**Hand-over note: ceiling fan with light, after the customer visit**

The customer sells lighting and fans to households. They want a ceiling fan with a light for living rooms and bedrooms, 50,000 a year.

**Look.** Five wood-look blades that seem to grow out of the hub. From the floor, no screws or blade brackets may show.

**Size.** It sells as a 52-inch fan, so the sweep is 1,321 mm, within 10 mm. Overall height is at most 450 mm below a level ceiling. The blades need at least 250 mm of air above them there, and must run at least 2.3 m above the floor in a 2.7 m room. Mass is at most 7.5 kg.

**Ceiling.** It mounts on a fan-rated 4-inch box with two #10-32 screws 89 mm apart. Ceilings may slope by up to 14 degrees. One installer on a ladder fits it, and needs both hands free for the wiring.

**Strength.** The mounting takes a pull of 450 N without lasting set. If any one joint between ceiling and motor lets go, the fan must not fall. A hand wiping a blade near its tip presses with 15 N and must do no damage.

**Running.** Dry indoor rooms, many hours a day. Mains is 100 to 240 V, with at most 60 W drawn by fan and light together. Blade tips stay below 15 m/s. It must be quiet enough to sleep under. Speed, direction (down in summer, reversed in winter) and light are set by remote control.

**Light.** At least 1,300 lm, dimmable, from warm to cool white. Its cover comes off by hand for cleaning.

**Maker.** A household-appliance firm with woodworking, moulding, casting, extrusion, pressing, machining, welding, coating, coil winding and electronics assembly, and the usual catalogue suppliers.

The designer's answer:

## What the ceiling and the room fix

Heights are counted up from the lowest point of the light. Light and pan take 64.5 mm, the blade roots 36.5 mm with a 3.5 mm running gap on each side, the motor housing 72 mm, the visible neck 160 mm, and the canopy with its ceiling gap 63 mm. That is 403 mm.

The load cases are:

- a pull of 450 N, about seven times the weight
- 15 N on a blade 620 mm from the axis, a moment of 9.3 N m
- the motor's reaction, 1.1 N m when blocked; I take 1.5 N m for a jolt

## A light under turning blades

The light must stand still below the rotor. So the shaft stands still too, is hollow, and carries the light on its lower end. The rotor turns round it on two bearings. Leads run down the rod and through the shaft's 8 mm bore.

| Choice | Taken | Alternative | Why it loses |
|---|---|---|---|
| Drive | brushless outer rotor, no gear | induction motor | the blades need about 17 W at 185 rpm (1.25 A × 0.7 N m/A × 19.4 rad/s); at a typical one-third efficiency that draws 51 W, and the 18 W light takes it past 60 W |
| | | small geared motor | tooth noise over a bed, and wear |
| Motor shape | stator 132 mm across, 12 mm stack | 66 mm across | torque goes with radius² × length, so the stack becomes 48 mm |
| Ceiling joint | ball on a rod | housing fixed to the ceiling | without the 160 mm neck at most 138 mm of air stay above the blades, where 250 mm are asked |
| Blades | one moulding with its own foot | flat board on a steel arm | the arm shows, and a board cannot twist out of an upright band |
| Mains | 24 V supply in the canopy | mains down the rod | live leads would flex at the swivel and enter the motor housing |

## Torque from a flat motor

At 1.1 N m, the shear in the air gap is 1.1 / (2π × 0.066² × 0.012) = 3.3 kPa, which ferrite magnets can give. There are 12 teeth, 14 poles and a 0.8 mm gap. Two 6202 bearings carry the rotor. A wave spring preloads them with 60 N against rattle.

## Hanging on a slope

The rod enters the bracket sideways through a 28 mm gap, and its 50 mm ball drops into a conical seat. The fan then hangs by itself while the installer wires it. Two bracket tabs stand in grooves in the ball and take the motor's reaction as a couple, so the leads cannot wind up.

The ball swings 16 degrees. There, 3.6 mm remain between its rim and the supply, which is tight for the leads: the thickest is 2 mm, so they must lie side by side there.

The pull passes through shaft, socket, clevis pin, rod, ball pin and ball into the bracket. The shaft is weakest at its thread relief, 10.6 mm outside and 8 mm inside: 450 N / 38 mm² = 12 MPa. The wiping moment gives at most 9,300 / 79 = 118 MPa there, against a yield of 235 MPa.

A 3 mm spring pin stops the shaft from unscrewing in either direction of running. A 1.5 mm safety rope runs from the joist to a stop on the shaft, below all these joints.

## Blades that are their own brackets

Each root is a band pitched at 85 degrees. It leaves the hub on a tangent and flattens to between 9 and 16 degrees near the tip. A solid neck would sink in the mould, so the neck is 4.4 mm thick, with a spine and cross ribs on its upper side. The foot fits over two cast posts under the motor, and the light pan hides its screws.

## Light and heat

Six LED strings at 125 mA and 24 V take 18 W. A glass-epoxy board with thermal vias passes the heat through a 0.5 mm pad to the steel pan. The diffuser comes off with a twist of 12 degrees.

## Pieces and processes at 50,000 a year

| Piece | Material and process | What it asks of the shape |
|---|---|---|
| Blades | ABS, moulded, printed grain, clear coat | even wall, draft, no undercut |
| Canopy, coupling cover, housing, light pan | DC01, 0.8 mm, drawn, pierced, powder-coated | no wall closes in toward the mouth |
| Bracket | S355MC, 2.5 mm, stamped and bent, seat cut, zinc | one thickness; bends pressed past their angle, as this steel springs back further than DC01 |
| Flange, plate washer, fixing plate | DC01, 3, 1.5 and 2.5 mm, blanked, zinc | raised collars where M4 threads need length |
| Downrod | S235 pipe, sawn, drilled, powder-coated | stock size |
| Socket | S235, turned, drilled, welded to the flange, then zinc | 9 mm of steel between thread and weld |
| Shaft | S235, turned, drilled, ground, oiled | thread relief, lead-in cones |
| Laminations | M400-50A, 24 of 0.5 mm, stamped, riveted | 4 mm slot mouths for the winding needle |
| Rotor ring | S235 strip, rolled, seam-welded, zinc | 0.15 mm of glue all round |
| End covers | A380, die-cast, turned, painted | draft; bearing seats and spigot true to each other |
| Ball, slot insulators | PA6-GF30 (V0 grade for insulators), moulded | thin walls, ribs |
| Trim ring, diffuser | ABS, opal PC, moulded | hooks reached by slides |
| Boards, thermal pad | FR4; filled silicone, die-cut | room round the screws |

Bought: bearings, magnets, wire, wave spring, cased 60 W supply, remote, rope, pins, grommets and fasteners.

## Order of assembly

1. Rivet the stack, press it on the shaft, fit the insulators, wind the coils and press on the bearings.
2. Glue ring and magnets into the lower cover. Lay in the wave spring, lower the stator and screw on the upper cover.
3. Crimp the rope's stop. Screw on the welded coupling with its control board, pin it and tighten the set screw.
4. Screw on the blades one by one, then the housing. Pin in the rod.
5. Slide coupling cover, trim ring and canopy over the rod, then fit the ball.
6. At the ceiling, fix the bracket, hang the fan, fit the supply and wire it. Close canopy and trim ring.
7. Fit the fixing plate, light and diffuser.

## Against the brief

| Target | Verdict |
|---|---|
| Sweep 1,321 ± 10 mm | met: 1,320 mm |
| Height up to 450 mm | met: 403 mm |
| 250 mm above the blades | met: 298 mm |
| 2.3 m above the floor | met: about 2.35 m in a 2.7 m room, with blade droop |
| Up to 7.5 kg | met: about 6.5 kg (blades 1.5, motor 2.3, shells 1.0, bracket, rod and coupling 1.0, the rest 0.7) |
| Box screws 89 mm apart | met: slots run from 89 to 110 mm |
| Slope of 14 degrees | met: 16 degrees, or 15 once the hanger has its stop; blades clear a 14-degree ceiling by about 150 mm |
| One installer, hands free | met: the fan hangs before it is wired |
| 450 N without lasting set | met by estimate: I expect 200 to 230 MPa at one edge of the bracket's seat, which is at the yield of ordinary DC01. So the bracket is in S355MC, which yields at 355 MPa or more, 1.5 times the higher figure; the pull is still to be tested |
| No fall if one joint fails | the rope bypasses every joint down to the shaft, but its anchor in the joist isn't in the model yet and must be chosen; the drop is to be tested |
| 15 N near the tip | not met: the fan swings past its 16 degrees unless a second hand supports it; the blade itself is to be tested: estimated 27 MPa, but the tip bends about 110 mm |
| Mains of 100 to 240 V | met: the bought supply is rated for 100 to 240 V |
| Many hours a day | not shown: the steady temperatures of supply, windings and LEDs have to be measured and set against their rated lives |
| Up to 60 W | to be tested, as the blades' drag is an estimate: 30 W motor and 18 W light, with a tenth lost in the supply, make just under 54 W |
| Tips below 15 m/s | met at the planned 185 rpm: 19.4 rad/s × 0.66 m = 12.8 m/s |
| Quiet | to be tested |
| Remote control, reversing | provided on the control board; to be tested |
| 1,300 lm, dimmable, warm to cool | to be tested; I expect about 1,500 lm |
| Light cover off by hand | met: 12-degree twist |
| Nothing showing from the floor | met: trim ring, coupling cover, pan and diffuser cover the screws |

Three weak spots come with these choices. The blades are soft, and I estimate their first resonance at 6.3 Hz, close to twice the top running speed, so the neck must be stiffened or the top speed lowered until the two lie apart, and balance and flutter need a test. The blade spines can be seen from a stair or gallery. And 15 N at a tip is more than the fan's weight can balance within its swing, so whoever wipes a blade should support it with the other hand. That can't be left to the hand: before release the hanger needs a stop that ends the tilt at 15 degrees, keeps the ball in its seat and spares the leads and the trim ring, which the rod touches at 16. The model doesn't have this stop yet. It has to press on the ball's raised rim from above, whichever way the fan tilts, with up to about 360 N. On a level ceiling it is 240 N: of the 9.3 N m, the fan's weight balances about 3.4 at 15 degrees, and the rest acts at 25 mm. Under a 14-degree ceiling the fan meets the stop after 1 degree, where its weight balances only about 0.2. Still to be worked out is its shape in the 10 mm between rim and supply: it must leave the leads and the rope a way out, and go in only once the fan hangs, as the ball enters 22 mm above its seat.

design.py (build123d, millimetres) builds the pieces and their assembly, and ends with product, the parts list, where each made piece names the folder of its shop programs. Its other words: bodies: what moves as one, the first standing still; joins: how the copies of a body hold; joints: a tree, each at 0 in the pose drawn; lifts_off: kept on by its weight, or free to be pulled out; cables: drawn only; order: each copy with the way it comes from, and how far; show: about six seconds of the product at work; stands: false if it is held, hung or bolted down; mounted: what a wall, door or bench holds; in_place: wound, tied or threaded where it sits; carries: the load of its use; yearly: how many are made in a year; spec: the ratings, loads, sizes and flows of such a product; turn: leaves its place by turning; aside: pushed off its place meanwhile. Part 1 of 2:

FILE: design.py
"""Five-blade 52-inch ceiling fan with an outer-rotor DC motor and an LED light."""
from math import cos, hypot, radians, sin, sqrt, tan

from build123d import *


M3, M4, M5 = 3.4, 4.5, 5.5  # clearance holes
TAP_COLLAR = {3: 1, 4: 1.5}  # drawn round each tapped hole in sheet, for a thread one diameter long
STAR, SPLIT_4, SPLIT_5 = (4, 2.15, 0.5), (3.8, 2.05, 0.9), (4.6, 2.55, 1.2)  # toothed and spring washers: radii and thickness
PLAIN_5, WIDE_5, PLAIN_6 = (5, 2.65, 1), (7.5, 2.65, 1.2), (6, 3.2, 1.6)

# Drawn shells: corners (r, z) of the outside from the axis to the rim, and their radii
SHEET = 0.8
CANOPY_H, COVER_H, HOUSING_H, PAN_H = 62, 55, 72, 24
CANOPY = [(0, 0), (50, 0), (69, 31), (77, CANOPY_H)], [4, 100]
COVER = [(0, 0), (19, 0), (27, -21), (52, -COVER_H)], [3, 70]
HOUSING = [(0, 0), (60, 0), (100.5, -17), (100.5, -HOUSING_H)], [40, 32]
PAN_STEP = 4  # a cone round the sunk floor guides the diffuser's hooks to their slots
PAN = [(0, 0), (80.5, 0), (84.5, PAN_STEP), (90, PAN_STEP), (93.5, PAN_STEP + PAN_H)], [2.4, 1.6, 2.4]
CANOPY_HOLE, COVER_HOLE, HOUSING_HOLE, PAN_HOLE = 45, 30, 44, 30
KEYHOLE_D, KEYHOLE_W, KEYHOLE_TURN = 9, 5, 18
Z_DOME, Z_HOUSING, Z_CANOPY = 40.5, 180, 340
Z_PAN = Z_DOME - PAN_STEP
Z_CEILING = Z_CANOPY + CANOPY_H + 1  # the canopy's rim stays clear of the ceiling
Z_COVER = Z_HOUSING + 0.1 + COVER_H  # with room for the powder coat

# Hanger
BRACKET_T, BRACKET_W, BEND_R, ARM_Y, FOOT_Y, ROD_GAP = 2.5, 66, 2.5, 32, 64, 28
Z_BRACKET = Z_CANOPY + SHEET
BRACKET_H = Z_CEILING - Z_BRACKET
BOX_PITCH, BOX_SLOT_W = 89, 6  # the two #10-32 screws of a fan-rated 4-inch box
BOX_SLOT = BOX_PITCH / 2, 55  # the slots run outward from there, for wider boxes and ceiling plugs
SEAT_D, SEAT_TOP_D, SEAT_CONE = 42.5, 44.5, 60  # the ball lies in the middle of this cone, which is cut and not coined
BALL_R, BALL_TOP, BALL_WALL, SLEEVE_R, GROOVE_W, BALL_PIN_Z, BALL_SCREW_Z = 25, 7.5, 2.7, 16.3, 6, -1.5, 3.5
BALL_BOSS_R, BALL_BOSS_W, BALL_BOSS_TURN, BALL_PILOT, ROD_PLAY = 20, 6, 45, 2.3, 0.6
BALL_UP = BRACKET_T + BALL_R / sin(radians(SEAT_CONE / 2)) - SEAT_TOP_D / 2 / tan(radians(SEAT_CONE / 2))
TAB_W, TAB_TIP, TAB_ROOT_W, TAB_STEP, TAB_SLOT = 5, 21, 14, 26.5, 3
TAB_ROOT = BALL_UP - BRACKET_T / 2 - BEND_R
TAB_WINDOW = 17
SUPPLY, SUPPLY_UP, SUPPLY_PITCH, EARTH_UP, TAG_T = (87, 52, 29.5), 46.5, 40, 40, 0.8
CLAMP_X, CLAMP_UP, CLAMP_T, CLAMP_R, CLAMP_REACH = -22, 41, 2, 4.2, 9
CANOPY_SCREWS, TRIM_MAGNETS = PolarLocations(29.3, 2, 45), PolarLocations(28.5, 2, 135)
Z_BALL = Z_BRACKET + BALL_UP
SLOPE = 16  # at which 3.6 mm stay free for the leads between the ball's rim and the supply

# Trim ring under the canopy
TRIM_R, TRIM_STEP_R, TRIM_HOLE_R, TRIM_H, TRIM_STEP_H, TRIM_WALL = 36.5, 35, 20.3, 7, 3.5, 1.8
MAGNET_D, MAGNET_H, HEAD_CUP_D = 6, 5, 8.5

# Downrod of 3/4-inch pipe
ROD_D, ROD_WALL, PIN_D, PIN_L, CLEVIS_L, PIN_HOLE, CLEVIS_UP = 26.9, 2, 6, 40, 45, 6.4, 12
SOCKET_D, SOCKET_NECK_D, SOCKET_BORE, SOCKET_H = 38, 30, ROD_D + ROD_PLAY, 56
PILOT_H, ROD_SEAT, LOCK_UP, SIDE_SCREW_UP = 12, 27, 5, 48
LOCK_PIN_D, LOCK_PIN_HOLE = 3, 4  # the socket is screwed on by hand until this pin goes through the shaft, wherever the threads start; the set screw takes up the play
FLANGE_R, FLANGE_T, FLANGE_BORE, WASHER_R, WASHER_T = 44, 3, SOCKET_NECK_D + 0.2, 35, 1.5
HOUSING_SCREWS, SPACERS, SPACER_D, SPACER_L = PolarLocations(27, 6, 30), PolarLocations(37, 3, 60), 4.2, 25  # self-clinching standoffs
Z_SOCKET, Z_FLANGE = 158, Z_HOUSING - SHEET
Z_ROD = Z_SOCKET + ROD_SEAT + 1  # the pin carries, clear of the socket's floor
Z_CLEVIS = Z_ROD + CLEVIS_UP
ROD_L = Z_BALL + BALL_TOP - Z_ROD

# Blade sections: x, leading edge y and z, trailing edge y and z, camber and thickness
BLADES, BLADE_T, BLADE_TURN, SEAM = 5, 4.4, -32, 0.3
BAND_TOP_R, BAND_TOP_Z, BAND_LOW_R, BAND_LOW_Z = 95, 102.5, 92, 70
BLADE_ROWS = [
    *[(x, -sqrt(BAND_TOP_R**2 - x * x), BAND_TOP_Z, -sqrt(BAND_LOW_R**2 - x * x), BAND_LOW_Z, 0, 4) for x in (-62, -48, -32, -15)],
    (0, -95, 102.5, -92, 70, 0, 4), (20, -95, 102.5, -90.5, 70, -0.6, 4), (40, -95, 102.5, -87.5, 70, -1.6, 4),
    (65, -95.5, 102.5, -82, 70, -2.8, 4.2), (100, -97, 102.5, -74, 70.5, -2.8, BLADE_T), (140, -102, 102, -67, 71.5, 0, BLADE_T),
    (185, -113, 102, -62, 73.5, 4.5, BLADE_T), (235, -132.5, 101.5, -59, 75, 8.5, BLADE_T), (290, -159, 101, -58.5, 76, 9, 4.2),
    (350, -190, 100.5, -63.5, 76, 8, 4), (410, -222, 100, -73, 75, 6.5, 3.6),
    *[(*row, 3.4) for row in (
        (460, -247, 99.5, -85.5, 74, 5), (490, -261.5, 99.5, -95.5, 73.5, 4.5), (510, -269.5, 99, -104.5, 73, 4.5), (530, -272, 98.5, -114.5, 72.5, 4.5),
        (550, -268, 97.5, -125.5, 72.5, 3.5), (570, -256, 95.5, -137.5, 72, 2.5), (590, -236.5, 91.5, -149, 72, 1.5),
        (608, -216, 86, -159.5, 72, 0.5), (620, -202, 81.5, -166.5, 72, 0), (628, -192, 78, -171.5, 72, 0),
        (632, -186.5, 76, -175.5, 72.5, 0), (634, -182.5, 74.5, -179.5, 73.5, 0))]]
# A solid neck would sink: a spine on its upper side makes it a channel of even wall, and fades into the camber
SPINE = {-32: (-74.5, 94), -15: (-79.5, 98), 0: (-81, 101), 20: (-81, 103), 40: (-81, 103), 65: (-80.5, 103),  # x: y and top
         100: (-77.5, 103), 140: (-74, 103), 185: (-74, 103.5), 235: (-80, 102), 290: (-92, 94)}
SPINE_T, TIES, TIE_T, RIB_DRAFT = 3.2, (-32, 0, 100, 140), 2.2, 0.01  # thicknesses at the top
Z_FOOT, FOOT_T, FOOT_EDGE, FOOT_RELIEF, THROAT_R = 69, 4.5, 45, 2.5, 8  # root inside the band
FOOT_RIB_T, FOOT_RIB_H, FOOT_RIB_R, FOOT_RIBS = 3, 8, 87.5, (-13, 13)
BLADE_SCREWS = PolarLocations(64, 2, -90 - 23, 2 * 23, endpoint=True)
POST_D, POST_H, POST_HOLE = 10, FOOT_T - 0.1, 10.3  # the motor's posts locate the foot and take the screws' clamp
Z_MOTOR = Z_FOOT + FOOT_T

# Motor: 12 teeth, 14 poles, 0.7 N m an ampere, 185 rpm on 24 V; heights above the lower cover's face
TEETH, POLES, LAMS, LAM_T = 12, 14, 24, 0.5
STATOR_R, SHOE_R, YOKE_R, TOOTH_W, MOUTH_W, STATOR_BORE = 66, 62, 32, 9, 4, 19.5
STACK_UP, STACK = 18, LAMS * LAM_T
RIVETS, RIVET_D, RIVET_HEAD = PolarLocations(22, 3, 30), 4, (7, 2.4)
LINER_T, FENCE_H, COIL_IN, COIL_OUT, COIL_T = 1.2, 4.3, 36, 59.5, 3.4
LINER_W = TOOTH_W + 0.4 + 2 * LINER_T
AIR_GAP, POLE_H, POLE_ARC, RING_D, RING_WALL, RING_H = 0.8, 18, 23, 150, 3, 20
RING_UP = STACK_UP + (STACK - RING_H) / 2
CASE_R, CASE_H, CASE_WALL, CASE_BORE, SPIGOT_H, HUB_R, HUB_HOLE_R, HUB_FLOOR = 86, 39, 3, RING_D + 0.3, 2.5, 21, 12, 2.5
CUP_R, RIM_T, BOSS_H, LUG_H, VENT_D = 73.4, 3.5, 7, 7, 14
CASE_SCREWS, VENTS = PolarLocations(81, 5, -90), PolarLocations(34, 5, -90)
BEARING_BORE, BEARING_D, BEARING_W, BEARING_LAND, SPRING_H = 15, 35, 11, 21.4, 2  # 6202-2Z
BEARING_SEAT_D, SPIGOT_D = BEARING_D + 0.02, CASE_BORE - 0.08  # H7: both outer rings slide in, and the wave spring keeps them seated
BEARING_UP = HUB_FLOOR + SPRING_H, CASE_H + 1
LID_SEAT = BEARING_UP[1] + BEARING_W - CASE_H
THREAD_D, STEM_D, COLLAR_D, SHAFT_BORE, RELIEF_D, RELIEF_W, WIRE_HOLE = 12, 14.9, 21, 8, 10.6, 2.5, 6  # M12x1
SHAFT_CHAMFER, BORE_CHAMFER, ROPE_HOLE, ROPE_D = 0.7, 0.5, 2.5, 1.5
JOURNAL_D, KNURL_D, LEAD_D = BEARING_BORE + 0.005, STATOR_BORE + 0.06, STATOR_BORE - 0.2  # k5 journals
Z_SHAFT, Z_SHAFT_TOP, Z_WIRES, Z_PHASES = 28, Z_SOCKET + ROD_SEAT, 139, Z_MOTOR + 35
Z_LOCK, Z_ROPE = Z_SOCKET + LOCK_UP, 147

# Light and controls
PLATE_R, PLATE_T, PLATE_BORE, LOCK_T, NUT_H = 38, 2.5, THREAD_D + 0.2, 1, 6
PAN_SCREWS, LED_SCREWS = PolarLocations(25, 3), PolarLocations(58, 6, 30)
DOME_R, DOME_WALL, HOOK_R, HOOK_T, HOOK_GAP, HOOK_H, HOOKS = 89.3, 2, 85.5, 2, 1.3, 3.3, 4
STUB_L, ARM_L, PIP_AT, PIP_H, ARM_PRESS, DETENT_D, TWIST = 6, 16, 11.5, 0.3, 0.15, 3.5, 12
BOARD_T, LED_BOARD_R, LED_BOARD_HOLE_R, CONTROL_R, CONTROL_HOLE_R = 1.6, 76, 32, 60, 19
PAD_T = 0.5
Z_LEDS, Z_PLATE, Z_CONTROL = Z_PAN - PAD_T - BOARD_T, Z_PAN + SHEET, Z_FLANGE - SPACER_L - BOARD_T
POWER_PLUG, MOTOR_PLUG, LIGHT_PLUG, AERIAL_PLUG, PLUG_PITCH = (-27, -10), (29, 9), (29, -9), (-31, 42), 2.5
LED_PLUG, LED_PITCH = (40, 0), 2  # the light's plugs are finer, so the motor's can't go in their place

ON_FLOOR, HANGING = (Align.CENTER, Align.CENTER, Align.MIN), (Align.CENTER, Align.CENTER, Align.MAX)


def polar(r, angle):
    return r * cos(radians(angle)), r * sin(radians(angle))


def at(z, places):
    return Locations(*[Pos(0, 0, z) * place for place in places])


def turned(*corners, arc=360):
    """A body of revolution from corners (r, z), or (r, z, radius)."""
    with BuildPart() as body:
        with BuildSketch(Plane.XZ) as section:
            Polygon(*[c[:2] for c in corners], align=None)
            for r, z, radius in (c for c in corners if len(c) == 3):
                fillet(section.vertices().sort_by_distance((r, z, 0))[0], radius)
        revolve(axis=Axis.Z, revolution_arc=arc)
    return body.part


def ring(outer, inner, height):
    return turned((inner, 0), (outer, 0), (outer, height), (inner, height))


def drawn(corners, radii):
    """A drawn shell before it is pierced."""
    with BuildPart() as shell:
        with BuildSketch(Plane.XZ):
            with BuildLine():
                FilletPolyline(*corners, radius=radii)
                offset(amount=SHEET, side=Side.LEFT if corners[-1][1] > 0 else Side.RIGHT)
            make_face()
            Rectangle(400, 2 * abs(corners[-1][1]), mode=Mode.INTERSECT)  # trimmed rim
        revolve(axis=Axis.Z)
    return shell.part


def tap_collar(d, sheet):
    return ring((d + sheet) / 2, d / 2, TAP_COLLAR[d])


def disc(radius, thickness, *holes):
    """A flat round plate; holes are (places, diameter)."""
    with BuildPart() as plate:
        with BuildSketch():
            Circle(radius)
            for places, d in holes:
                with places:
                    Circle(d / 2, mode=Mode.SUBTRACT)
        extrude(amount=thickness)
    return plate.part


MIDDLE, OVER = Locations((0, 0)), Rot(180, 0, 0)


def make_bracket():
    t, top = BRACKET_T, BRACKET_H
    y, z = ARM_Y + t / 2, top - t / 2
    with BuildPart() as tab:  # one on each arm: they take the motor's torque as a couple, with no push toward the gap
        with BuildSketch(Plane.YZ):
            with BuildLine():
                FilletPolyline((y, TAB_ROOT - 1), (y, BALL_UP), (TAB_STEP, BALL_UP), radius=BEND_R + t / 2)
            trace(line_width=t)
        extrude(amount=TAB_ROOT_W / 2, both=True)
        with Locations((0, (TAB_TIP + TAB_STEP) / 2, BALL_UP)):
            Box(TAB_W, TAB_STEP - TAB_TIP, t)
    with BuildPart() as bracket:
        with BuildSketch(Plane.YZ):
            with BuildLine():
                FilletPolyline((-FOOT_Y, z), (-y, z), (-y, t / 2), (y, t / 2), (y, z), (FOOT_Y, z), radius=BEND_R + t / 2)
            trace(line_width=t)
        extrude(amount=BRACKET_W / 2, both=True)
        with Locations((0, 0, TAB_ROOT)):
            Box(TAB_ROOT_W + 2 * TAB_SLOT, 2 * FOOT_Y, TAB_WINDOW, align=ON_FLOOR, mode=Mode.SUBTRACT)
        with PolarLocations(0, 2):
            add(tab.part)
        with Locations((0, 0, t)):
            CounterSinkHole(SEAT_D / 2, SEAT_TOP_D / 2, t, SEAT_CONE)
            Box(BRACKET_W, ROD_GAP, t, align=(Align.MAX, Align.CENTER, Align.MAX), mode=Mode.SUBTRACT)
        with at(t, CANOPY_SCREWS):
            Hole(2, t)
            add(tap_collar(4, t))
        with BuildSketch(Plane.XY.offset(top)):
            with PolarLocations(sum(BOX_SLOT) / 2, 2, 90):
                SlotCenterToCenter(BOX_SLOT[1] - BOX_SLOT[0], BOX_SLOT_W)
        extrude(amount=-t, mode=Mode.SUBTRACT)
        with Locations(*SUPPLY_SCREWS):
            Hole(M3 / 2, t)
        for place, d in ARM_TAPS:
            with Locations(place * Pos(0, 0, -t) * OVER):
                Hole(d / 2, t)
                add(tap_collar(d, t))
    return bracket.part


SUPPLY_SCREWS = [Pos(x, -ARM_Y - BRACKET_T, SUPPLY_UP) * Rot(90, 0, 0) for x in (-SUPPLY_PITCH / 2, SUPPLY_PITCH / 2)]
BRACKET_EARTH, BRACKET_CLAMP = (Pos(x, ARM_Y + BRACKET_T, z) * Rot(-90, 0, 0) for x, z in ((0, EARTH_UP), (CLAMP_X, CLAMP_UP)))
ARM_TAPS = (BRACKET_EARTH, 4), (BRACKET_CLAMP, 3)


def ball_outside():
    """The ball before it is cored, with the grooves for the bracket's tabs."""
    low = sqrt(BALL_R**2 - SLEEVE_R**2)
    with BuildPart() as ball:
        Sphere(BALL_R, arc_size2=0, align=None)
        Cone(BALL_R, BALL_R + 0.15, BALL_TOP, align=ON_FLOOR)
        split(bisect_by=Plane.XY.offset(-low))
        with BuildSketch(Plane.XY.offset(-low)):
            with PolarLocations(BALL_R + 2, 2, 90):
                Rectangle(20, GROOVE_W + 0.6)
        extrude(amount=low + BALL_TOP, taper=0.6, mode=Mode.SUBTRACT)
        with BuildSketch(Plane.XY.offset(-low)):  # cores out the rib under the screw's boss
            with Locations(BALL_BOSS * Pos(0, -SLEEVE_R - 10.3)):
                Rectangle(2.4, 20)
        extrude(amount=low - 1.5, taper=0.6, mode=Mode.SUBTRACT)
    return ball.part


def make_ball():
    inner = BALL_R - BALL_WALL
    floor = -sqrt(inner**2 - (SLEEVE_R + 2) ** 2)
    with BuildPart() as room:
        Sphere(inner, arc_size2=0, align=None)
        Cone(inner, inner + 0.15, BALL_TOP, align=ON_FLOOR)
        split(bisect_by=Plane.XY.offset(floor))
        add(turned((0, floor), (SLEEVE_R + 0.3, floor), (SLEEVE_R, BALL_TOP), (0, BALL_TOP)), mode=Mode.SUBTRACT)
        with BuildSketch(Plane.XY.offset(floor)):  # ribs, the walls of the grooves, and the screw's boss
            with PolarLocations(20, 4, 45):
                Rectangle(14, 2.2)
            with PolarLocations(20, 2, 90):
                Rectangle(14, GROOVE_W + 5)
            with Locations(BALL_BOSS * Pos(0, -20)):
                Rectangle(BALL_BOSS_W + 0.4, 14)
        extrude(amount=BALL_TOP - floor, taper=0.6, mode=Mode.SUBTRACT)
    with BuildPart() as ball:
        add(ball_outside())
        add(room.part, mode=Mode.SUBTRACT)
        add(turned((0, -BALL_R), ((ROD_D + ROD_PLAY) / 2 - 0.05, -BALL_R), (ROD_D / 2 + ROD_PLAY, BALL_TOP), (0, BALL_TOP)), mode=Mode.SUBTRACT)
        with BuildSketch(Plane.YZ):  # cradle of the cross pin
            with Locations((0, BALL_PIN_Z)):
                Circle(PIN_D / 2)
            Polygon((-PIN_D / 2, BALL_PIN_Z), (PIN_D / 2, BALL_PIN_Z), (PIN_D / 2 + 0.2, BALL_TOP), (-PIN_D / 2 - 0.2, BALL_TOP), align=None)
        extrude(amount=SLEEVE_R + 1, both=True, mode=Mode.SUBTRACT)
        with BuildSketch(Plane.XY.offset(BALL_SCREW_Z - 3.2)):  # window and seat for the screw's head
            with Locations(BALL_BOSS * Pos(0, -BALL_BOSS_R - 6.04)):
                Rectangle(9, 12)
        extrude(amount=2 * BALL_TOP, taper=-0.6, mode=Mode.SUBTRACT)
        with Locations(BALL_SCREW):
            Hole(BALL_PILOT / 2, BALL_BOSS_R - ROD_D / 2)
    return ball.part


BALL_BOSS = Rot(0, 0, BALL_BOSS_TURN)
BALL_SCREW = BALL_BOSS * Pos(0, -BALL_BOSS_R, BALL_SCREW_Z) * Rot(90, 0, 0)
ROD_PINS = CLEVIS_UP, ROD_L - BALL_TOP + BALL_PIN_Z


def make_downrod():
    with BuildPart() as rod:
        add(ring(ROD_D / 2, ROD_D / 2 - ROD_WALL, ROD_L))
        with Locations(*[(0, 0, z) for z in ROD_PINS]):
            Cylinder(PIN_HOLE / 2, 2 * ROD_D, rotation=(0, 90, 0), mode=Mode.SUBTRACT)
        with Locations(Pos(0, 0, ROD_L - BALL_TOP) * BALL_SCREW):
            Hole(M3 / 2, BALL_BOSS_R)  # takes the screw's end
    return rod.part


def pierced(shape, holes, keyholes=()):
    """A drawn shell with round holes (places, diameter), and curved keyholes (radius, angle of the screw) in its floor."""
    with BuildPart() as shell:
        add(drawn(*shape))
        with BuildSketch():
            for places, d in holes:
                with places:
                    Circle(d / 2)
            for r, angle in keyholes:
                SlotArc(Edge.make_circle(r, start_angle=angle, end_angle=angle + KEYHOLE_TURN), KEYHOLE_W)
                with Locations(polar(r, angle + KEYHOLE_TURN)):
                    Circle(KEYHOLE_D / 2)
        extrude(amount=2 * SHEET, both=True, mode=Mode.SUBTRACT)
    return shell.part


def keyholes(places):
    return [(place.position.length, place.orientation.Z) for place in places]


CANOPY_HOLES, CANOPY_KEYHOLES = [(MIDDLE, CANOPY_HOLE)], keyholes(CANOPY_SCREWS)
COVER_HOLES = [(MIDDLE, COVER_HOLE)]
HOUSING_HOLES = [(MIDDLE, HOUSING_HOLE), (HOUSING_SCREWS, M4)]


def make_canopy():
    return pierced(CANOPY, CANOPY_HOLES, CANOPY_KEYHOLES)


def make_coupling_cover():
    return pierced(COVER, COVER_HOLES)


def make_housing():
    return pierced(HOUSING, HOUSING_HOLES)


TRIM_OUTSIDE = [(TRIM_STEP_R - 0.2, 0, 1.5), (TRIM_STEP_R, TRIM_STEP_H), (TRIM_R - 0.1, TRIM_STEP_H, 1.2), (TRIM_R, TRIM_H)]

def make_trim_ring():
    w = TRIM_WALL
    with BuildPart() as trim:
        add(turned((TRIM_HOLE_R, 0), *TRIM_OUTSIDE, (TRIM_R - w, TRIM_H), (TRIM_R - w - 0.1, TRIM_STEP_H + w),
                   (TRIM_STEP_R - w, TRIM_STEP_H + w), (TRIM_STEP_R - w - 0.2, w, 0.8), (TRIM_HOLE_R + 0.1, w)))
        with at(w, TRIM_MAGNETS):  # magnet cups
            add(turned((MAGNET_D / 2 + 0.05, TRIM_H - MAGNET_H - w), (0, TRIM_H - MAGNET_H - w), (0, 0), (4.3, 0), (4.2, 3), (MAGNET_D / 2 + 0.1, 3)))
        with at(w, CANOPY_SCREWS):  # cups that go over the screws' heads centre the ring and keep it from turning
            Cone(HEAD_CUP_D / 2 + 1.2, HEAD_CUP_D / 2 + 1.1, TRIM_H - w - 0.5, align=ON_FLOOR)
            Cone(HEAD_CUP_D / 2 - 0.1, HEAD_CUP_D / 2, TRIM_H - w, align=ON_FLOOR, mode=Mode.SUBTRACT)
    return trim.part


SIDE_SCREWS = [Rot(0, 0, a) * Pos(0, SOCKET_D / 2, SIDE_SCREW_UP) * Rot(-90, 0, 0) for a in (0, 180)]
EARTH_TURN = 225
LOCK_SCREW, LOCK_PIN, SOCKET_EARTH = (Rot(0, 0, a) * Pos(SOCKET_NECK_D / 2, 0, LOCK_UP) * Rot(0, 90, 0) for a in (0, 90, EARTH_TURN))

def make_socket():
    shoulder = Z_FLANGE - Z_SOCKET
    with BuildPart() as socket:
        add(turned((BEARING_BORE / 2, 0), (SOCKET_NECK_D / 2, 0), (SOCKET_NECK_D / 2, shoulder), (SOCKET_D / 2, shoulder),
                   (SOCKET_D / 2, SOCKET_H), (SOCKET_BORE / 2, SOCKET_H), (SOCKET_BORE / 2, ROD_SEAT), (THREAD_D / 2, ROD_SEAT),
                   (THREAD_D / 2, PILOT_H), (BEARING_BORE / 2, PILOT_H)))
        chamfer([e for level in (0, -1) for e in socket.edges().filter_by(GeomType.CIRCLE).group_by(Axis.Z)[level]], 0.5)
        with Locations((0, 0, Z_CLEVIS - Z_SOCKET)):
            Cylinder(PIN_HOLE / 2, 2 * SOCKET_D, rotation=(0, 90, 0), mode=Mode.SUBTRACT)
        with Locations(LOCK_SCREW):
            Hole(2.5, 10)
        with Locations(LOCK_PIN):
            Hole(LOCK_PIN_D / 2, SOCKET_NECK_D)
        with Locations(*SIDE_SCREWS, SOCKET_EARTH):
            Hole(2, 10)
    return socket.part


def make_flange():
    with BuildPart() as flange:
        add(disc(FLANGE_R, FLANGE_T, (MIDDLE, FLANGE_BORE), (HOUSING_SCREWS, 4), (SPACERS, SPACER_D)))
        with at(-TAP_COLLAR[4], HOUSING_SCREWS):
            add(tap_collar(4, FLANGE_T))
    return flange.part


def make_plate_washer():
    return disc(WASHER_R, WASHER_T, *HOUSING_HOLES)


# The shaft's steps from its lower end: diameter, and the height at which each ends
SHAFT_STEPS = [(d, z - Z_SHAFT) for d, z in (
    (THREAD_D, Z_PLATE + PLATE_T), (STEM_D, Z_MOTOR + BEARING_UP[0]), (JOURNAL_D, Z_MOTOR + BEARING_UP[0] + BEARING_W),
    (COLLAR_D, Z_MOTOR + STACK_UP), (KNURL_D, Z_MOTOR + STACK_UP + STACK), (LEAD_D, Z_MOTOR + BEARING_UP[1]),
    (JOURNAL_D, Z_MOTOR + BEARING_UP[1] + BEARING_W), (STEM_D, Z_SOCKET + PILOT_H - 0.5), (RELIEF_D, Z_SOCKET + PILOT_H - 0.5 + RELIEF_W),
    (THREAD_D, Z_SHAFT_TOP))]
SHAFT_L = Z_SHAFT_TOP - Z_SHAFT
STEM_HOLES = [(Pos(0, STEM_D / 2, z - Z_SHAFT) * Rot(-90, 0, 0), d) for z, d in ((Z_LOCK, LOCK_PIN_HOLE), (Z_ROPE, ROPE_HOLE))]
SHAFT_OUTSIDE = [(THREAD_D, 0)] + [  # the small steps up to a seat are lead-in cones
    corner for (a, z), (b, _) in zip(SHAFT_STEPS, SHAFT_STEPS[1:]) for corner in ((a, z - (0 < b - a < 0.5)), (b, z + (0 < a - b < 0.5)))] + [(THREAD_D, SHAFT_L)]


def make_shaft():
    with BuildPart() as shaft:
        add(turned((SHAFT_BORE / 2, 0), *[(d / 2, z) for d, z in SHAFT_OUTSIDE], (SHAFT_BORE / 2, SHAFT_L)))
        for edge, size in ((-1, SHAFT_CHAMFER), (0, BORE_CHAMFER)):
            chamfer([shaft.edges().group_by(Axis.Z)[end].sort_by(SortBy.RADIUS)[edge] for end in (0, -1)], size)
        with Locations((0, 0, Z_WIRES - Z_SHAFT), (0, 0, Z_PHASES - Z_SHAFT)):
            Cylinder(WIRE_HOLE / 2, 2 * COLLAR_D, rotation=(0, 90, 0), mode=Mode.SUBTRACT)
        for place, d in STEM_HOLES:
            with Locations(place):
                Hole(d / 2, STEM_D)
    return shaft.part


def slot_corners():
    """One winding slot of the stator, open along +x."""
    side = [Vector(r, -TOOTH_W / 2).rotate(Axis.Z, 180 / TEETH) for r in (YOKE_R, SHOE_R)]
    half = [(side[0].X, side[0].Y), (side[1].X, side[1].Y), (SHOE_R + 1.5, MOUTH_W / 2), (STATOR_R + 2, MOUTH_W / 2)]
    return [(x, -y) for x, y in half] + half[::-1]


def make_lamination():
    with BuildPart() as lamination:
        with BuildSketch():
            Circle(STATOR_R)
            Circle(STATOR_BORE / 2, mode=Mode.SUBTRACT)
            with RIVETS:
                Circle(RIVET_D / 2 + 0.05, mode=Mode.SUBTRACT)
            with PolarLocations(0, TEETH, 180 / TEETH):
                Polygon(*slot_corners(), align=None, mode=Mode.SUBTRACT)
        extrude(amount=LAM_T)
    return lamination.part


def make_insulator():
    """Lies on the stack at z = 0; its cheeks line the teeth, its fences keep the coils in."""
    wide, reach = LINER_W, COIL_OUT + 1.5
    with BuildPart() as insulator:
        with BuildSketch():
            Circle(YOKE_R + 3.5)
            with PolarLocations(reach / 2, TEETH):
                Rectangle(reach, wide)
            Circle(YOKE_R - 6, mode=Mode.SUBTRACT)
        extrude(amount=LINER_T)
        with BuildSketch():
            with PolarLocations((YOKE_R + 1 + reach) / 2, TEETH), GridLocations(0, wide - LINER_T, 1, 2):
                Rectangle(reach - YOKE_R - 1, LINER_T)
        extrude(amount=0.2 - STACK / 2, taper=0.6)
        with BuildSketch(Plane.XY.offset(LINER_T)):
            with PolarLocations(COIL_IN - 1.8, TEETH), Locations((0, 0), (reach - 0.65 - COIL_IN + 1.8, 0)):
                Rectangle(1.3, wide)
        extrude(amount=FENCE_H, taper=1)
    return insulator.part


def make_coil():
    with BuildPart() as coil:
        with BuildSketch(Plane.YZ.offset(COIL_IN)):
            wide, high = LINER_W, STACK + 2 * LINER_T
            RectangleRounded(wide + 2 * COIL_T, high + 2 * COIL_T, COIL_T)
            Rectangle(wide, high, mode=Mode.SUBTRACT)
        extrude(amount=COIL_OUT - COIL_IN)
    return coil.part


def make_rotor_ring():
    return ring(RING_D / 2, RING_D / 2 - RING_WALL, RING_H)


def make_pole():
    inner, outer = STATOR_R + AIR_GAP, RING_D / 2 - RING_WALL - 0.05
    return turned((inner, 0), (outer, 0), (outer, POLE_H), (inner, POLE_H), arc=POLE_ARC)


BLADE_BOSSES = [Rot(0, 0, 360 / BLADES * k) * place for k in range(BLADES) for place in BLADE_SCREWS.locations]
CUP_OUTSIDE = [(76.5, 0, 3), (78.3, CASE_H - RIM_T, 1.5), (CASE_R, CASE_H - RIM_T), (CASE_R, CASE_H)]
HUB_H = BEARING_UP[0] + BEARING_W - 1.5


def ribs(reach):
    """Five ribs from the hub outward, with rounded roots."""
    w = CASE_WALL
    with BuildPart() as rib:
        with BuildSketch(Plane.YZ.offset(HUB_R - 1)) as section:
            Polygon((-w, 1), (w, 1), (w, w), (w / 2, w), (w / 2 - 0.35, w + 4), (0.35 - w / 2, w + 4), (-w / 2, w), (-w, w), align=None)
            fillet([v for v in section.vertices() if abs(v.X) < w - 1], 0.8)
        extrude(amount=reach - HUB_R + 1)
        end = Plane((reach, 0, w), z_dir=(-1, 0, -0.1))
        split(bisect_by=end)
    return [place * rib.part for place in PolarLocations(0, 5, -54)]


def lower_cover_outside():
    with BuildPart() as cover:
        add(turned((0, 0), *CUP_OUTSIDE, (0, CASE_H)))
        with at(CASE_H - LUG_H, CASE_SCREWS):
            Cone(4.2, 4.6, LUG_H - 1, align=ON_FLOOR)
        with Locations(*BLADE_BOSSES):
            Cone(POST_D / 2 - 0.1, POST_D / 2 + 0.1, POST_H, align=HANGING)
    return cover.part


def lower_cover_body():
    """The lower end cover before it is drilled."""
    w, seat = CASE_WALL, BEARING_SEAT_D / 2
    with BuildPart() as cover:
        add(lower_cover_outside())
        add(turned((0, 0), (HUB_HOLE_R, 0), (HUB_HOLE_R + 0.3, HUB_FLOOR), (seat, HUB_FLOOR), (seat, HUB_H), (HUB_R, HUB_H),
                   (HUB_R + 0.6, w, 1.5), (CUP_R - 0.6, w, 1.5), (CUP_R, RING_UP), (CASE_BORE / 2, RING_UP), (CASE_BORE / 2, CASE_H), (0, CASE_H)), mode=Mode.SUBTRACT)
        with Locations(*BLADE_BOSSES):
            add(turned((0, 1), (7, 1), (7, w), (5.6, w, 1), (5.2, BOSS_H), (0, BOSS_H)))
        add(ribs(CUP_R + 1))
        with VENTS:
            Cone(VENT_D / 2, VENT_D / 2 + 0.3, w, align=ON_FLOOR, mode=Mode.SUBTRACT)
    return cover.part


def make_lower_cover():
    with BuildPart() as cover:
        add(lower_cover_body())
        with at(BOSS_H, BLADE_BOSSES):
            Hole(2.5, BOSS_H + POST_H)
        with at(CASE_H, CASE_SCREWS):
            Hole(2, LUG_H)
    return cover.part


LID_TOP = LID_SEAT + HUB_FLOOR


def upper_cover_outside():
    with BuildPart() as cover:
        add(turned((0, 0), (CASE_R, 0), (CASE_R, CASE_WALL), (HUB_R + 0.6, CASE_WALL, 1.5), (HUB_R, LID_TOP, 2), (0, LID_TOP)))
        add(ribs(CUP_R))
    return cover.part


def upper_cover_body():
    """The upper end cover before it is drilled."""
    seat, spigot = BEARING_SEAT_D / 2, SPIGOT_D / 2
    with BuildPart() as cover:
        add(upper_cover_outside())
        add(turned((spigot - 3, 0), (spigot - 2.7, -SPIGOT_H), (spigot, -SPIGOT_H), (spigot, 0)))
        add(turned((0, 0), (seat, 0), (seat, LID_SEAT), (HUB_HOLE_R + 0.3, LID_SEAT), (HUB_HOLE_R, LID_TOP), (0, LID_TOP)), mode=Mode.SUBTRACT)
        with VENTS:
            Cone(VENT_D / 2 + 0.3, VENT_D / 2, CASE_WALL, align=ON_FLOOR, mode=Mode.SUBTRACT)
    return cover.part


def make_upper_cover():
    with BuildPart() as cover:
        add(upper_cover_body())
        with CASE_SCREWS:
            Hole(M4 / 2, CASE_WALL)
    return cover.part


def faired(rows, step):
    """Rows at even steps, on smooth curves through the given ones."""
    spans = [hypot(b[0] - a[0], 2 * max(abs(b[1] - a[1]), abs(b[3] - a[3]))) for a, b in zip(rows, rows[1:])]
    rates = [[(v - u) / h for u, v in zip(a, b)] for a, b, h in zip(rows, rows[1:], spans)]
    slopes = [rates[0], *([(p * k + q * h) / (h + k) for p, q in zip(a, b)] for a, b, h, k in zip(rates, rates[1:], spans, spans[1:])), rates[-1]]
    count, out = round(sum(spans) / step), []
    for i in range(count + 1):
        s, k = i * sum(spans) / count, 0
        while k < len(spans) - 1 and s > spans[k]:
            s, k = s - spans[k], k + 1
        t, h = s / spans[k], spans[k]
        out.append([(1 - t) ** 2 * ((1 + 2 * t) * a + t * h * p) + t * t * ((3 - 2 * t) * b + (t - 1) * h * q)
                    for a, b, p, q in zip(rows[k], rows[k + 1], slopes[k], slopes[k + 1])])
    return out


BLADE_SECTIONS = faired(BLADE_ROWS, 14)


def blade_line(row):
    """Leading edge, crown and trailing edge of a section's middle line."""
    x, y0, z0, y1, z1, camber, _ = row
    lead, trail = Vector(x, y0, z0), Vector(x, y1, z1)
    return lead, (lead + trail) / 2 + Vector(1, 0, 0).cross(trail - lead).normalized() * camber, trail


def on_blade(row, u):
    """A point of a section's middle line, from the leading edge (-1) to the trailing edge (1)."""
    lead, crown, trail = blade_line(row)
    return (lead * (u - 1) + trail * (u + 1)) * u / 2 + crown * (1 - u * u)


def blade_section(row):
    """A cambered sheet with round edges."""
    lead, crown, trail = blade_line(row)
    ways = [(on_blade(row, u + 0.1) - on_blade(row, u - 0.1)).normalized() * row[-1] / 2 for u in (-1, 0, 1)]
    upper, lower = ([p + Vector(side, 0, 0).cross(way) for p, way in zip((lead, crown, trail), ways)] for side in (1, -1))
    return Face(Wire([Edge.make_spline(upper), Edge.make_three_point_arc(upper[2], trail + ways[2], lower[2]),
                      Edge.make_spline(lower[::-1]), Edge.make_three_point_arc(lower[0], lead - ways[0], upper[0])]))


def beyond_seam():
    """What belongs to the root behind; its face is drafted."""
    with BuildPart() as room:
        with BuildSketch(Plane.XZ):
            Polygon((SEAM / 2, Z_FOOT), (SEAM / 2 + 0.4, Z_FOOT + 40), (-40, Z_FOOT + 40), (-40, Z_FOOT - 9), (SEAM / 2, Z_FOOT - 9), align=None)
        extrude(amount=140)
    return Rot(0, 0, -180 / BLADES) * room.part


def spine_line(row):
    """The spine in a section: x, y, and the heights of root and top. It stands on the blade's middle line, or on the foot."""
    y, top = SPINE[row[0]]
    root = min((on_blade(row, k / 200) for k in range(201)), key=lambda p: abs(p.Y - y))
    return row[0], y, root.Z, top


def spine_section(x, y, root, top):
    wide, narrow = SPINE_T / 2 + RIB_DRAFT * (top - root), SPINE_T / 2
    return Face(Wire.make_polygon([(x, y - wide, root), (x, y + wide, root), (x, y + narrow, top), (x, y - narrow, top)]))


def tie(row):
    """A cross rib between the neck and its spine."""
    x, y, root, top = spine_line(row)
    edge = [p for p in (on_blade(row, k / 8) for k in range(-8, 8)) if root + 1 < p.Z < top - 2]
    corners = [*edge, Vector(x, y, root + 0.5), Vector(x, y, edge[0].Z)]
    return Solid.make_loft([Wire.make_polygon([p + (s * (TIE_T / 2 + RIB_DRAFT * (top - p.Z)), 0, 0) for p in corners]) for s in (-1, 1)])


def make_blade():
    rim = [(x, y - 0.5) for x, _, _, y, *_ in BLADE_ROWS if x < 70]
    half, seam = radians(180 / BLADES), Plane.XY.rotated((0, 0, 180 / BLADES - 90))  # x runs out along the seam ahead
    throat, inner = (seam.from_local_coords((r, -FOOT_RELIEF)) for r in (BAND_TOP_R + 1, (FOOT_EDGE - FOOT_RELIEF * sin(half)) / cos(half)))
    with BuildPart() as foot:
        with BuildSketch(Plane.XY.offset(Z_FOOT)) as outline:
            Polygon(*rim, (rim[-1][0], throat.Y - 0.5), (throat.X, throat.Y), (inner.X, -FOOT_EDGE), (rim[0][0], -FOOT_EDGE), align=None)
            fillet(outline.vertices().sort_by_distance(throat)[0], THROAT_R)
        extrude(amount=FOOT_T, taper=1)
        with BuildSketch(Plane.XY.offset(Z_FOOT)):
            with Locations(*[Rot(0, 0, a - 90) * Pos(FOOT_RIB_R, 0) for a in FOOT_RIBS], seam.location * Pos(FOOT_RIB_R + 2, -FOOT_RELIEF - 0.5 - FOOT_RIB_T / 2)):
                Rectangle(33, FOOT_RIB_T, align=(Align.MAX, Align.CENTER))
        extrude(amount=-FOOT_RIB_H, taper=1)
        with at(Z_FOOT, BLADE_SCREWS):
            Cone(POST_HOLE / 2 - 0.1, POST_HOLE / 2 + 0.1, FOOT_T, align=ON_FLOOR, mode=Mode.SUBTRACT)
    with BuildPart() as blade:
        loft([blade_section(row) for row in BLADE_SECTIONS])
        add(foot.part)
        loft([spine_section(*line) for line in faired([spine_line(row) for row in BLADE_ROWS if row[0] in SPINE], 14)])
        add([tie(row) for row in BLADE_ROWS if row[0] in TIES])
        add(beyond_seam(), mode=Mode.SUBTRACT)
    return blade.part


def make_fixing_plate():
    with BuildPart() as plate:
        add(disc(PLATE_R, PLATE_T, (MIDDLE, PLATE_BORE), (PAN_SCREWS, 4)))
        with at(PLATE_T, PAN_SCREWS):
            add(tap_collar(4, PLATE_T))
    return plate.part


HOOK_MID = HOOK_R + HOOK_T / 2
HOOK_SLOT = HOOK_R - 0.6, HOOK_R + HOOK_T + 0.6, -TWIST - 7, 0.1  # inner and outer radius, from and to in degrees
DETENTS = [Rot(0, 0, 360 / HOOKS * k) * Pos(sqrt(HOOK_MID**2 - PIP_AT**2), PIP_AT, PAN_STEP) for k in range(HOOKS)]
PAN_HOLES = [(MIDDLE, PAN_HOLE), (Locations(PAN_SCREWS.locations[0]), M4), (LED_SCREWS, M3)]
PAN_KEYHOLES = keyholes(PAN_SCREWS.locations[1:])


def make_light_pan():
    inner, outer, start, end = HOOK_SLOT
    with BuildPart() as pan:
        add(pierced(PAN, PAN_HOLES, PAN_KEYHOLES))
        with Locations(*DETENTS):
            Hole(DETENT_D / 2)
        with PolarLocations(0, HOOKS, start):
            add(turned((inner, 0), (outer, 0), (outer, PAN_STEP + 2), (inner, PAN_STEP + 2), arc=end - start), mode=Mode.SUBTRACT)
    return pan.part


def dome(radius, depth):
    """Half an ellipsoid, hanging from z = 0."""
    with BuildPart() as body:
        with BuildSketch(Plane.XZ):
            with BuildLine():
                Spline(*[(radius * sin(radians(a)), -depth * cos(radians(a))) for a in range(0, 91, 10)], tangents=((1, 0), (0.02, 1)))
                Polyline((radius, 0), (0, 0), (0, -depth))
            make_face()
        revolve(axis=Axis.Z)
    return body.part


def make_diffuser():
    land, r, t, h = SHEET - ARM_PRESS, HOOK_R, HOOK_T, HOOK_H
    with BuildPart() as hook:  # twist-lock hook on a pad: stub, spring arm, pip, and a land that stays pressed on the pan
        with BuildSketch(Plane.YZ.offset(r - 5)):
            Polygon((-STUB_L - 0.2, -9), (ARM_L + 0.2, -9), (ARM_L, 0), (0, 0), (0, HOOK_GAP), (PIP_AT - 2, HOOK_GAP), (PIP_AT - 0.6, land - PIP_H), (PIP_AT + 0.4, land - PIP_H),
                    (PIP_AT + 1.1, land), (ARM_L - 2, land), (ARM_L, HOOK_GAP + 0.1), (ARM_L, h - 1), (ARM_L - 2, h), (1 - STUB_L, h), (-STUB_L, h - 1), (-STUB_L, 0), align=None)
        extrude(amount=10)
        add(turned((r - 0.15, -9), (r + 0.5, -9), (r + 2.5, -3), (r + 2.5, 0), (r + t, 0), (r + t, h - 0.6), (r + t - 0.6, h), (r + 0.6, h), (r, h - 0.6), (r, 0)), mode=Mode.INTERSECT)
    with BuildPart() as diffuser:
        add(dome(DOME_R, Z_DOME))
        add(dome(DOME_R - DOME_WALL, Z_DOME - DOME_WALL), mode=Mode.SUBTRACT)
        with PolarLocations(0, HOOKS):
            add(hook.part)
    return diffuser.part


def make_led_board():
    return disc(LED_BOARD_R, BOARD_T, (MIDDLE, 2 * LED_BOARD_HOLE_R), (LED_SCREWS, 3.2))


PAD_HOLES = [(MIDDLE, 2 * LED_BOARD_HOLE_R), (LED_SCREWS, M3)]


def make_thermal_pad():
    return disc(LED_BOARD_R, PAD_T, *PAD_HOLES)


def make_control_board():
    return disc(CONTROL_R, BOARD_T, (MIDDLE, 2 * CONTROL_HOLE_R), (SPACERS, 3.2))

# Bought parts
def make_screw(d, length):
    head, high = {2.9: (5.5, 2.4), 3: (5.6, 2.4), 4: (8, 3.1), 4.8: (9.5, 3.4), 5: (9.5, 3.7)}[d]
    with BuildPart() as screw:
        add(turned((0, -length), (0.4 * d, -length), (d / 2, 0.12 * d - length), (d / 2, 0), (head / 2, 0), (head / 2, high, high / 2), (0, high)))
        with Locations((0, 0, high)), PolarLocations(0, 2, 0, 180):
            Box(d, d / 5, d / 2.5, align=HANGING, mode=Mode.SUBTRACT)
    return screw.part


def make_set_screw():
    with BuildPart() as screw:
        Cylinder(2.5, 8, align=HANGING)
        with BuildSketch():
            RegularPolygon(1.25, 6, major_radius=False)
        extrude(amount=-3, mode=Mode.SUBTRACT)
    return screw.part


def make_rivet():
    r, head, high = RIVET_D / 2, RIVET_HEAD[0] / 2, RIVET_HEAD[1]
    return turned((0, high), (head, high, 2.3), (head, 0), (r, 0), (r, -STACK), (head, -STACK), (head, -STACK - high, 2.3), (0, -STACK - high))


def make_nut(d, flats, height):
    with BuildPart() as nut:
        with BuildSketch():
            RegularPolygon(flats / 2, 6, major_radius=False)
            Circle(d / 2, mode=Mode.SUBTRACT)
        extrude(amount=height)
    return nut.part


def make_bearing_ring(d, play):
    """The inner ring with its raceway, or the outer ring with balls and shields."""
    r, w = BEARING_LAND / 2 + play, BEARING_W
    return turned((d / 2, 0), (r, 0), (r, w / 2 - 2.5), (r - 1.3, w / 2 - 1), (r - 1.3, w / 2 + 1), (r, w / 2 + 2.5), (r, w), (d / 2, w))


COTTER_AT = 3.2

def make_clevis_pin():
    with BuildPart() as pin:
        add(turned((0, -CLEVIS_L), (PIN_D / 2, -CLEVIS_L), (PIN_D / 2, 0), (5, 0), (5, 2), (0, 2)))
        with Locations((0, 0, COTTER_AT - CLEVIS_L)):
            Cylinder(0.8, 2 * PIN_D, rotation=(0, 90, 0), mode=Mode.SUBTRACT)
    return pin.part


def make_cotter():
    with BuildPart() as cotter:
        Cylinder(0.7, 8)
        with Locations((0, 0, 5)):
            Torus(1.3, 0.5, rotation=(0, 90, 0))
        with Locations((0, 0, -3.7)):  # the opened legs
            Cylinder(0.5, 7, rotation=(90, 0, 0))
    return cotter.part


def make_grommet():
    neck, lip = COVER_HOLE / 2, COVER_HOLE / 2 + 1.2
    return turned((ROD_D / 2, -2.3), (lip, -2.3), (lip, -SHEET), (neck, -SHEET), (neck, 0), (lip, 0), (lip, 1.2, 0.8), (ROD_D / 2, 1.2))


def make_wire_bush(shaft_d):
    r, hole, length = WIRE_HOLE / 2 + 0.15, WIRE_HOLE / 2 - 0.6, (shaft_d - SHAFT_BORE) / 2 + 0.8  # squeezed into its hole
    return turned((hole, -length), (r, -length), (r, 0), (r + 0.5, 0), (r + 0.5, 1), (hole, 1))


def make_earth_tag():
    with BuildPart() as tag:
        with BuildSketch():
            Circle(4)
            Rectangle(12, 3.5, align=(Align.MIN, Align.CENTER))
            Circle(2.15, mode=Mode.SUBTRACT)
        extrude(amount=TAG_T)
    return tag.part


def make_cable_clamp():
    with BuildPart() as clamp:
        Box(9.5, 2 * CLAMP_REACH - 2, CLAMP_T, align=ON_FLOOR)
        with Locations((0, -CLAMP_REACH, CLAMP_R + 0.1)):
            Cylinder(CLAMP_R, 9.5, rotation=(0, 90, 0))
            Cylinder(CLAMP_R - 1, 9.5, rotation=(0, 90, 0), mode=Mode.SUBTRACT)
        Cylinder(M3 / 2, 4 * CLAMP_T, mode=Mode.SUBTRACT)
    return clamp.part


def make_supply():
    with BuildPart() as supply:
        with Locations((0, -ARM_Y, SUPPLY_UP)):
            Box(*SUPPLY, align=(Align.CENTER, Align.MIN, Align.CENTER))
        fillet(supply.edges().filter_by(Axis.Z), 3)
        with Locations(*SUPPLY_SCREWS):
            Hole(1.5, BRACKET_T + 8)
    return supply.part


def up(z, turn=0):
    return Pos(0, 0, z) * Rot(0, 0, turn)


MOTOR, AT_BRACKET, AT_SOCKET = up(Z_MOTOR, BLADE_TURN), up(Z_BRACKET), up(Z_SOCKET)
Z_STACK = Z_MOTOR + STACK_UP

if __name__ == "__main__":
    blade = make_blade()
    lamination, insulator, coil, pole, tag = make_lamination(), make_insulator(), make_coil(), make_pole(), make_earth_tag()
    m3x8, m4x6, m4x8, m4x10, m5x12 = (make_screw(*size) for size in ((3, 8), (4, 6), (4, 8), (4, 10), (5, 12)))
    inner_ring, outer_ring = make_bearing_ring(BEARING_BORE, 0), make_bearing_ring(BEARING_D, 0.03)
    magnet, spacer = Cylinder(MAGNET_D / 2, MAGNET_H, align=ON_FLOOR), ring(SPACER_D / 2, 1.5, SPACER_L)
    earths = AT_BRACKET * BRACKET_EARTH, AT_SOCKET * SOCKET_EARTH
    ceiling = [Pos(0, s * BOX_PITCH / 2, Z_CEILING - BRACKET_T) * OVER for s in (-1, 1)]
    canopy = [up(Z_CANOPY) * place * OVER for place in CANOPY_SCREWS]
    lid = [MOTOR * up(CASE_H + CASE_WALL) * place for place in CASE_SCREWS]
    feet = [MOTOR * place * up(-FOOT_T) * OVER for place in BLADE_BOSSES]
    assembly = Compound(children=[
        AT_BRACKET * make_bracket(),  # Bracket-1
        *[place * ring(*PLAIN_5) for place in ceiling],  # Ceiling washer
        *[place * up(PLAIN_5[2]) * ring(*SPLIT_5) for place in ceiling],  # Ceiling spring washer
        *[place * up(PLAIN_5[2] + SPLIT_5[2]) * make_screw(4.8, 19) for place in ceiling],  # Ceiling screw
        AT_BRACKET * make_supply(),  # Power supply-1
        *[AT_BRACKET * place * m3x8 for place in SUPPLY_SCREWS],  # Supply screw
        AT_BRACKET * BRACKET_CLAMP * make_cable_clamp(),  # Cable clamp-1
        AT_BRACKET * BRACKET_CLAMP * up(CLAMP_T) * m3x8,  # Clamp screw-1
        *[place * tag for place in earths],  # Earth tag
        *[place * up(TAG_T) * ring(*STAR) for place in earths],  # Earth washer
        *[place * up(TAG_T + STAR[2]) * m4x6 for place in earths],  # Earth screw
        up(Z_CANOPY) * make_canopy(),  # Canopy-1
        *[place * ring(*STAR) for place in canopy],  # Canopy washer
        *[place * up(STAR[2]) * m4x6 for place in canopy],  # Canopy screw
        up(Z_CANOPY - TRIM_H) * make_trim_ring(),  # Trim ring-1
        *[up(Z_CANOPY - MAGNET_H) * place * magnet for place in TRIM_MAGNETS],  # Trim magnet
        up(Z_BALL) * make_ball(),  # Hanger ball-1
        Pos(-PIN_L / 2, 0, Z_BALL + BALL_PIN_Z) * Rot(0, 90, 0) * Cylinder(PIN_D / 2, PIN_L, align=ON_FLOOR),  # Ball pin-1
        up(Z_BALL) * BALL_SCREW * make_screw(2.9, 9.5),  # Ball screw-1
        up(Z_ROD) * make_downrod(),  # Downrod-1
        up(Z_COVER) * make_coupling_cover(),  # Coupling cover-1
        up(Z_COVER) * make_grommet(),  # Grommet-1
        AT_SOCKET * make_socket(),  # Socket-1
        up(Z_FLANGE - FLANGE_T) * make_flange(),  # Flange-1
        Pos(SOCKET_D / 2, 0, Z_CLEVIS) * Rot(0, 90, 0) * make_clevis_pin(),  # Clevis pin-1
        Pos(-SOCKET_D / 2, 0, Z_CLEVIS) * Rot(0, -90, 0) * ring(*PLAIN_6),  # Clevis washer-1
        Pos(SOCKET_D / 2 - CLEVIS_L + COTTER_AT, 0, Z_CLEVIS) * make_cotter(),  # Cotter-1
        *[AT_SOCKET * place * up(10 - (SOCKET_D - ROD_D) / 2) * m4x10 for place in SIDE_SCREWS],  # Side screw
        *[AT_SOCKET * place * make_nut(4, 7, 3.2) for place in SIDE_SCREWS],  # Side nut
        AT_SOCKET * LOCK_SCREW * up(8 - (SOCKET_NECK_D - STEM_D) / 2) * make_set_screw(),  # Set screw-1
        AT_SOCKET * LOCK_PIN * OVER * ring(LOCK_PIN_D / 2, 0.9, SOCKET_NECK_D),  # Lock pin-1
        up(Z_HOUSING) * make_housing(),  # Housing-1
        up(Z_HOUSING) * make_plate_washer(),  # Plate washer-1
        *[up(Z_HOUSING + WASHER_T) * place * m4x8 for place in HOUSING_SCREWS],  # Housing screw
        *[up(Z_FLANGE) * place * OVER * spacer for place in SPACERS],  # Standoff
        up(Z_CONTROL + BOARD_T) * OVER * make_control_board(),  # Control board-1
        *[up(Z_CONTROL) * place * OVER * m3x8 for place in SPACERS],  # Board screw
        up(Z_SHAFT) * make_shaft(),  # Shaft-1
        up(Z_SHAFT) * STEM_HOLES[1][0] * ring(3, ROPE_D / 2, 5),  # Rope stop-1
        *[up(Z_PHASES, a) * Pos(LEAD_D / 2, 0) * Rot(0, 90, 0) * make_wire_bush(LEAD_D) for a in (0, 180)],  # Phase bush
        *[up(Z_WIRES, a) * Pos(STEM_D / 2, 0) * Rot(0, 90, 0) * make_wire_bush(STEM_D) for a in (0, 180)],  # Wire bush
        *[up(Z_STACK + k * LAM_T) * lamination for k in range(LAMS)],  # Lamination
        *[up(Z_STACK + STACK) * place * make_rivet() for place in RIVETS],  # Stack rivet
        *[place * insulator for place in (up(Z_STACK + STACK), up(Z_STACK) * OVER)],  # Insulator
        *[up(Z_STACK + STACK / 2, 360 / TEETH * k) * coil for k in range(TEETH)],  # Coil
        *[MOTOR * up(z) * inner_ring for z in BEARING_UP],  # Bearing inner ring
        *[MOTOR * up(z) * outer_ring for z in BEARING_UP],  # Bearing outer ring
        MOTOR * up(HUB_FLOOR) * ring(BEARING_D / 2 - 0.25, 14, SPRING_H),  # Wave spring-1
        MOTOR * make_lower_cover(),  # Lower cover-1
        MOTOR * up(RING_UP) * make_rotor_ring(),  # Rotor ring-1
        *[MOTOR * up(RING_UP + (RING_H - POLE_H) / 2, 360 / POLES * k) * pole for k in range(POLES)],  # Rotor magnet
        MOTOR * up(CASE_H) * make_upper_cover(),  # Upper cover-1
        *[place * ring(*SPLIT_4) for place in lid],  # Cover washer
        *[place * up(SPLIT_4[2]) * m4x10 for place in lid],  # Cover screw
        *[up(0, BLADE_TURN + 360 / BLADES * k) * blade for k in range(BLADES)],  # Blade
        *[place * ring(*WIDE_5) for place in feet],  # Blade washer
        *[place * up(WIDE_5[2]) * ring(*SPLIT_5) for place in feet],  # Blade spring washer
        *[place * up(WIDE_5[2] + SPLIT_5[2]) * m5x12 for place in feet],  # Blade screw
        up(Z_PLATE) * make_fixing_plate(),  # Fixing plate-1
        up(Z_PLATE - LOCK_T) * ring(10.25, 6.5, LOCK_T),  # Lock washer-1
        up(Z_PLATE - LOCK_T - NUT_H) * make_nut(THREAD_D, 18, NUT_H),  # Shaft nut-1
        up(Z_PAN) * make_light_pan(),  # Light pan-1
        *[up(Z_PAN) * place * OVER * m4x6 for place in PAN_SCREWS],  # Pan screw
        up(Z_PAN - PAD_T) * make_thermal_pad(),  # Thermal pad-1
        up(Z_PAN - PAD_T) * OVER * make_led_board(),  # LED board-1
        *[up(Z_LEDS) * place * OVER * m3x8 for place in LED_SCREWS],  # LED screw
        *[up(Z_PAN + SHEET) * place * make_nut(3, 5.5, 2.4) for place in LED_SCREWS],  # LED nut
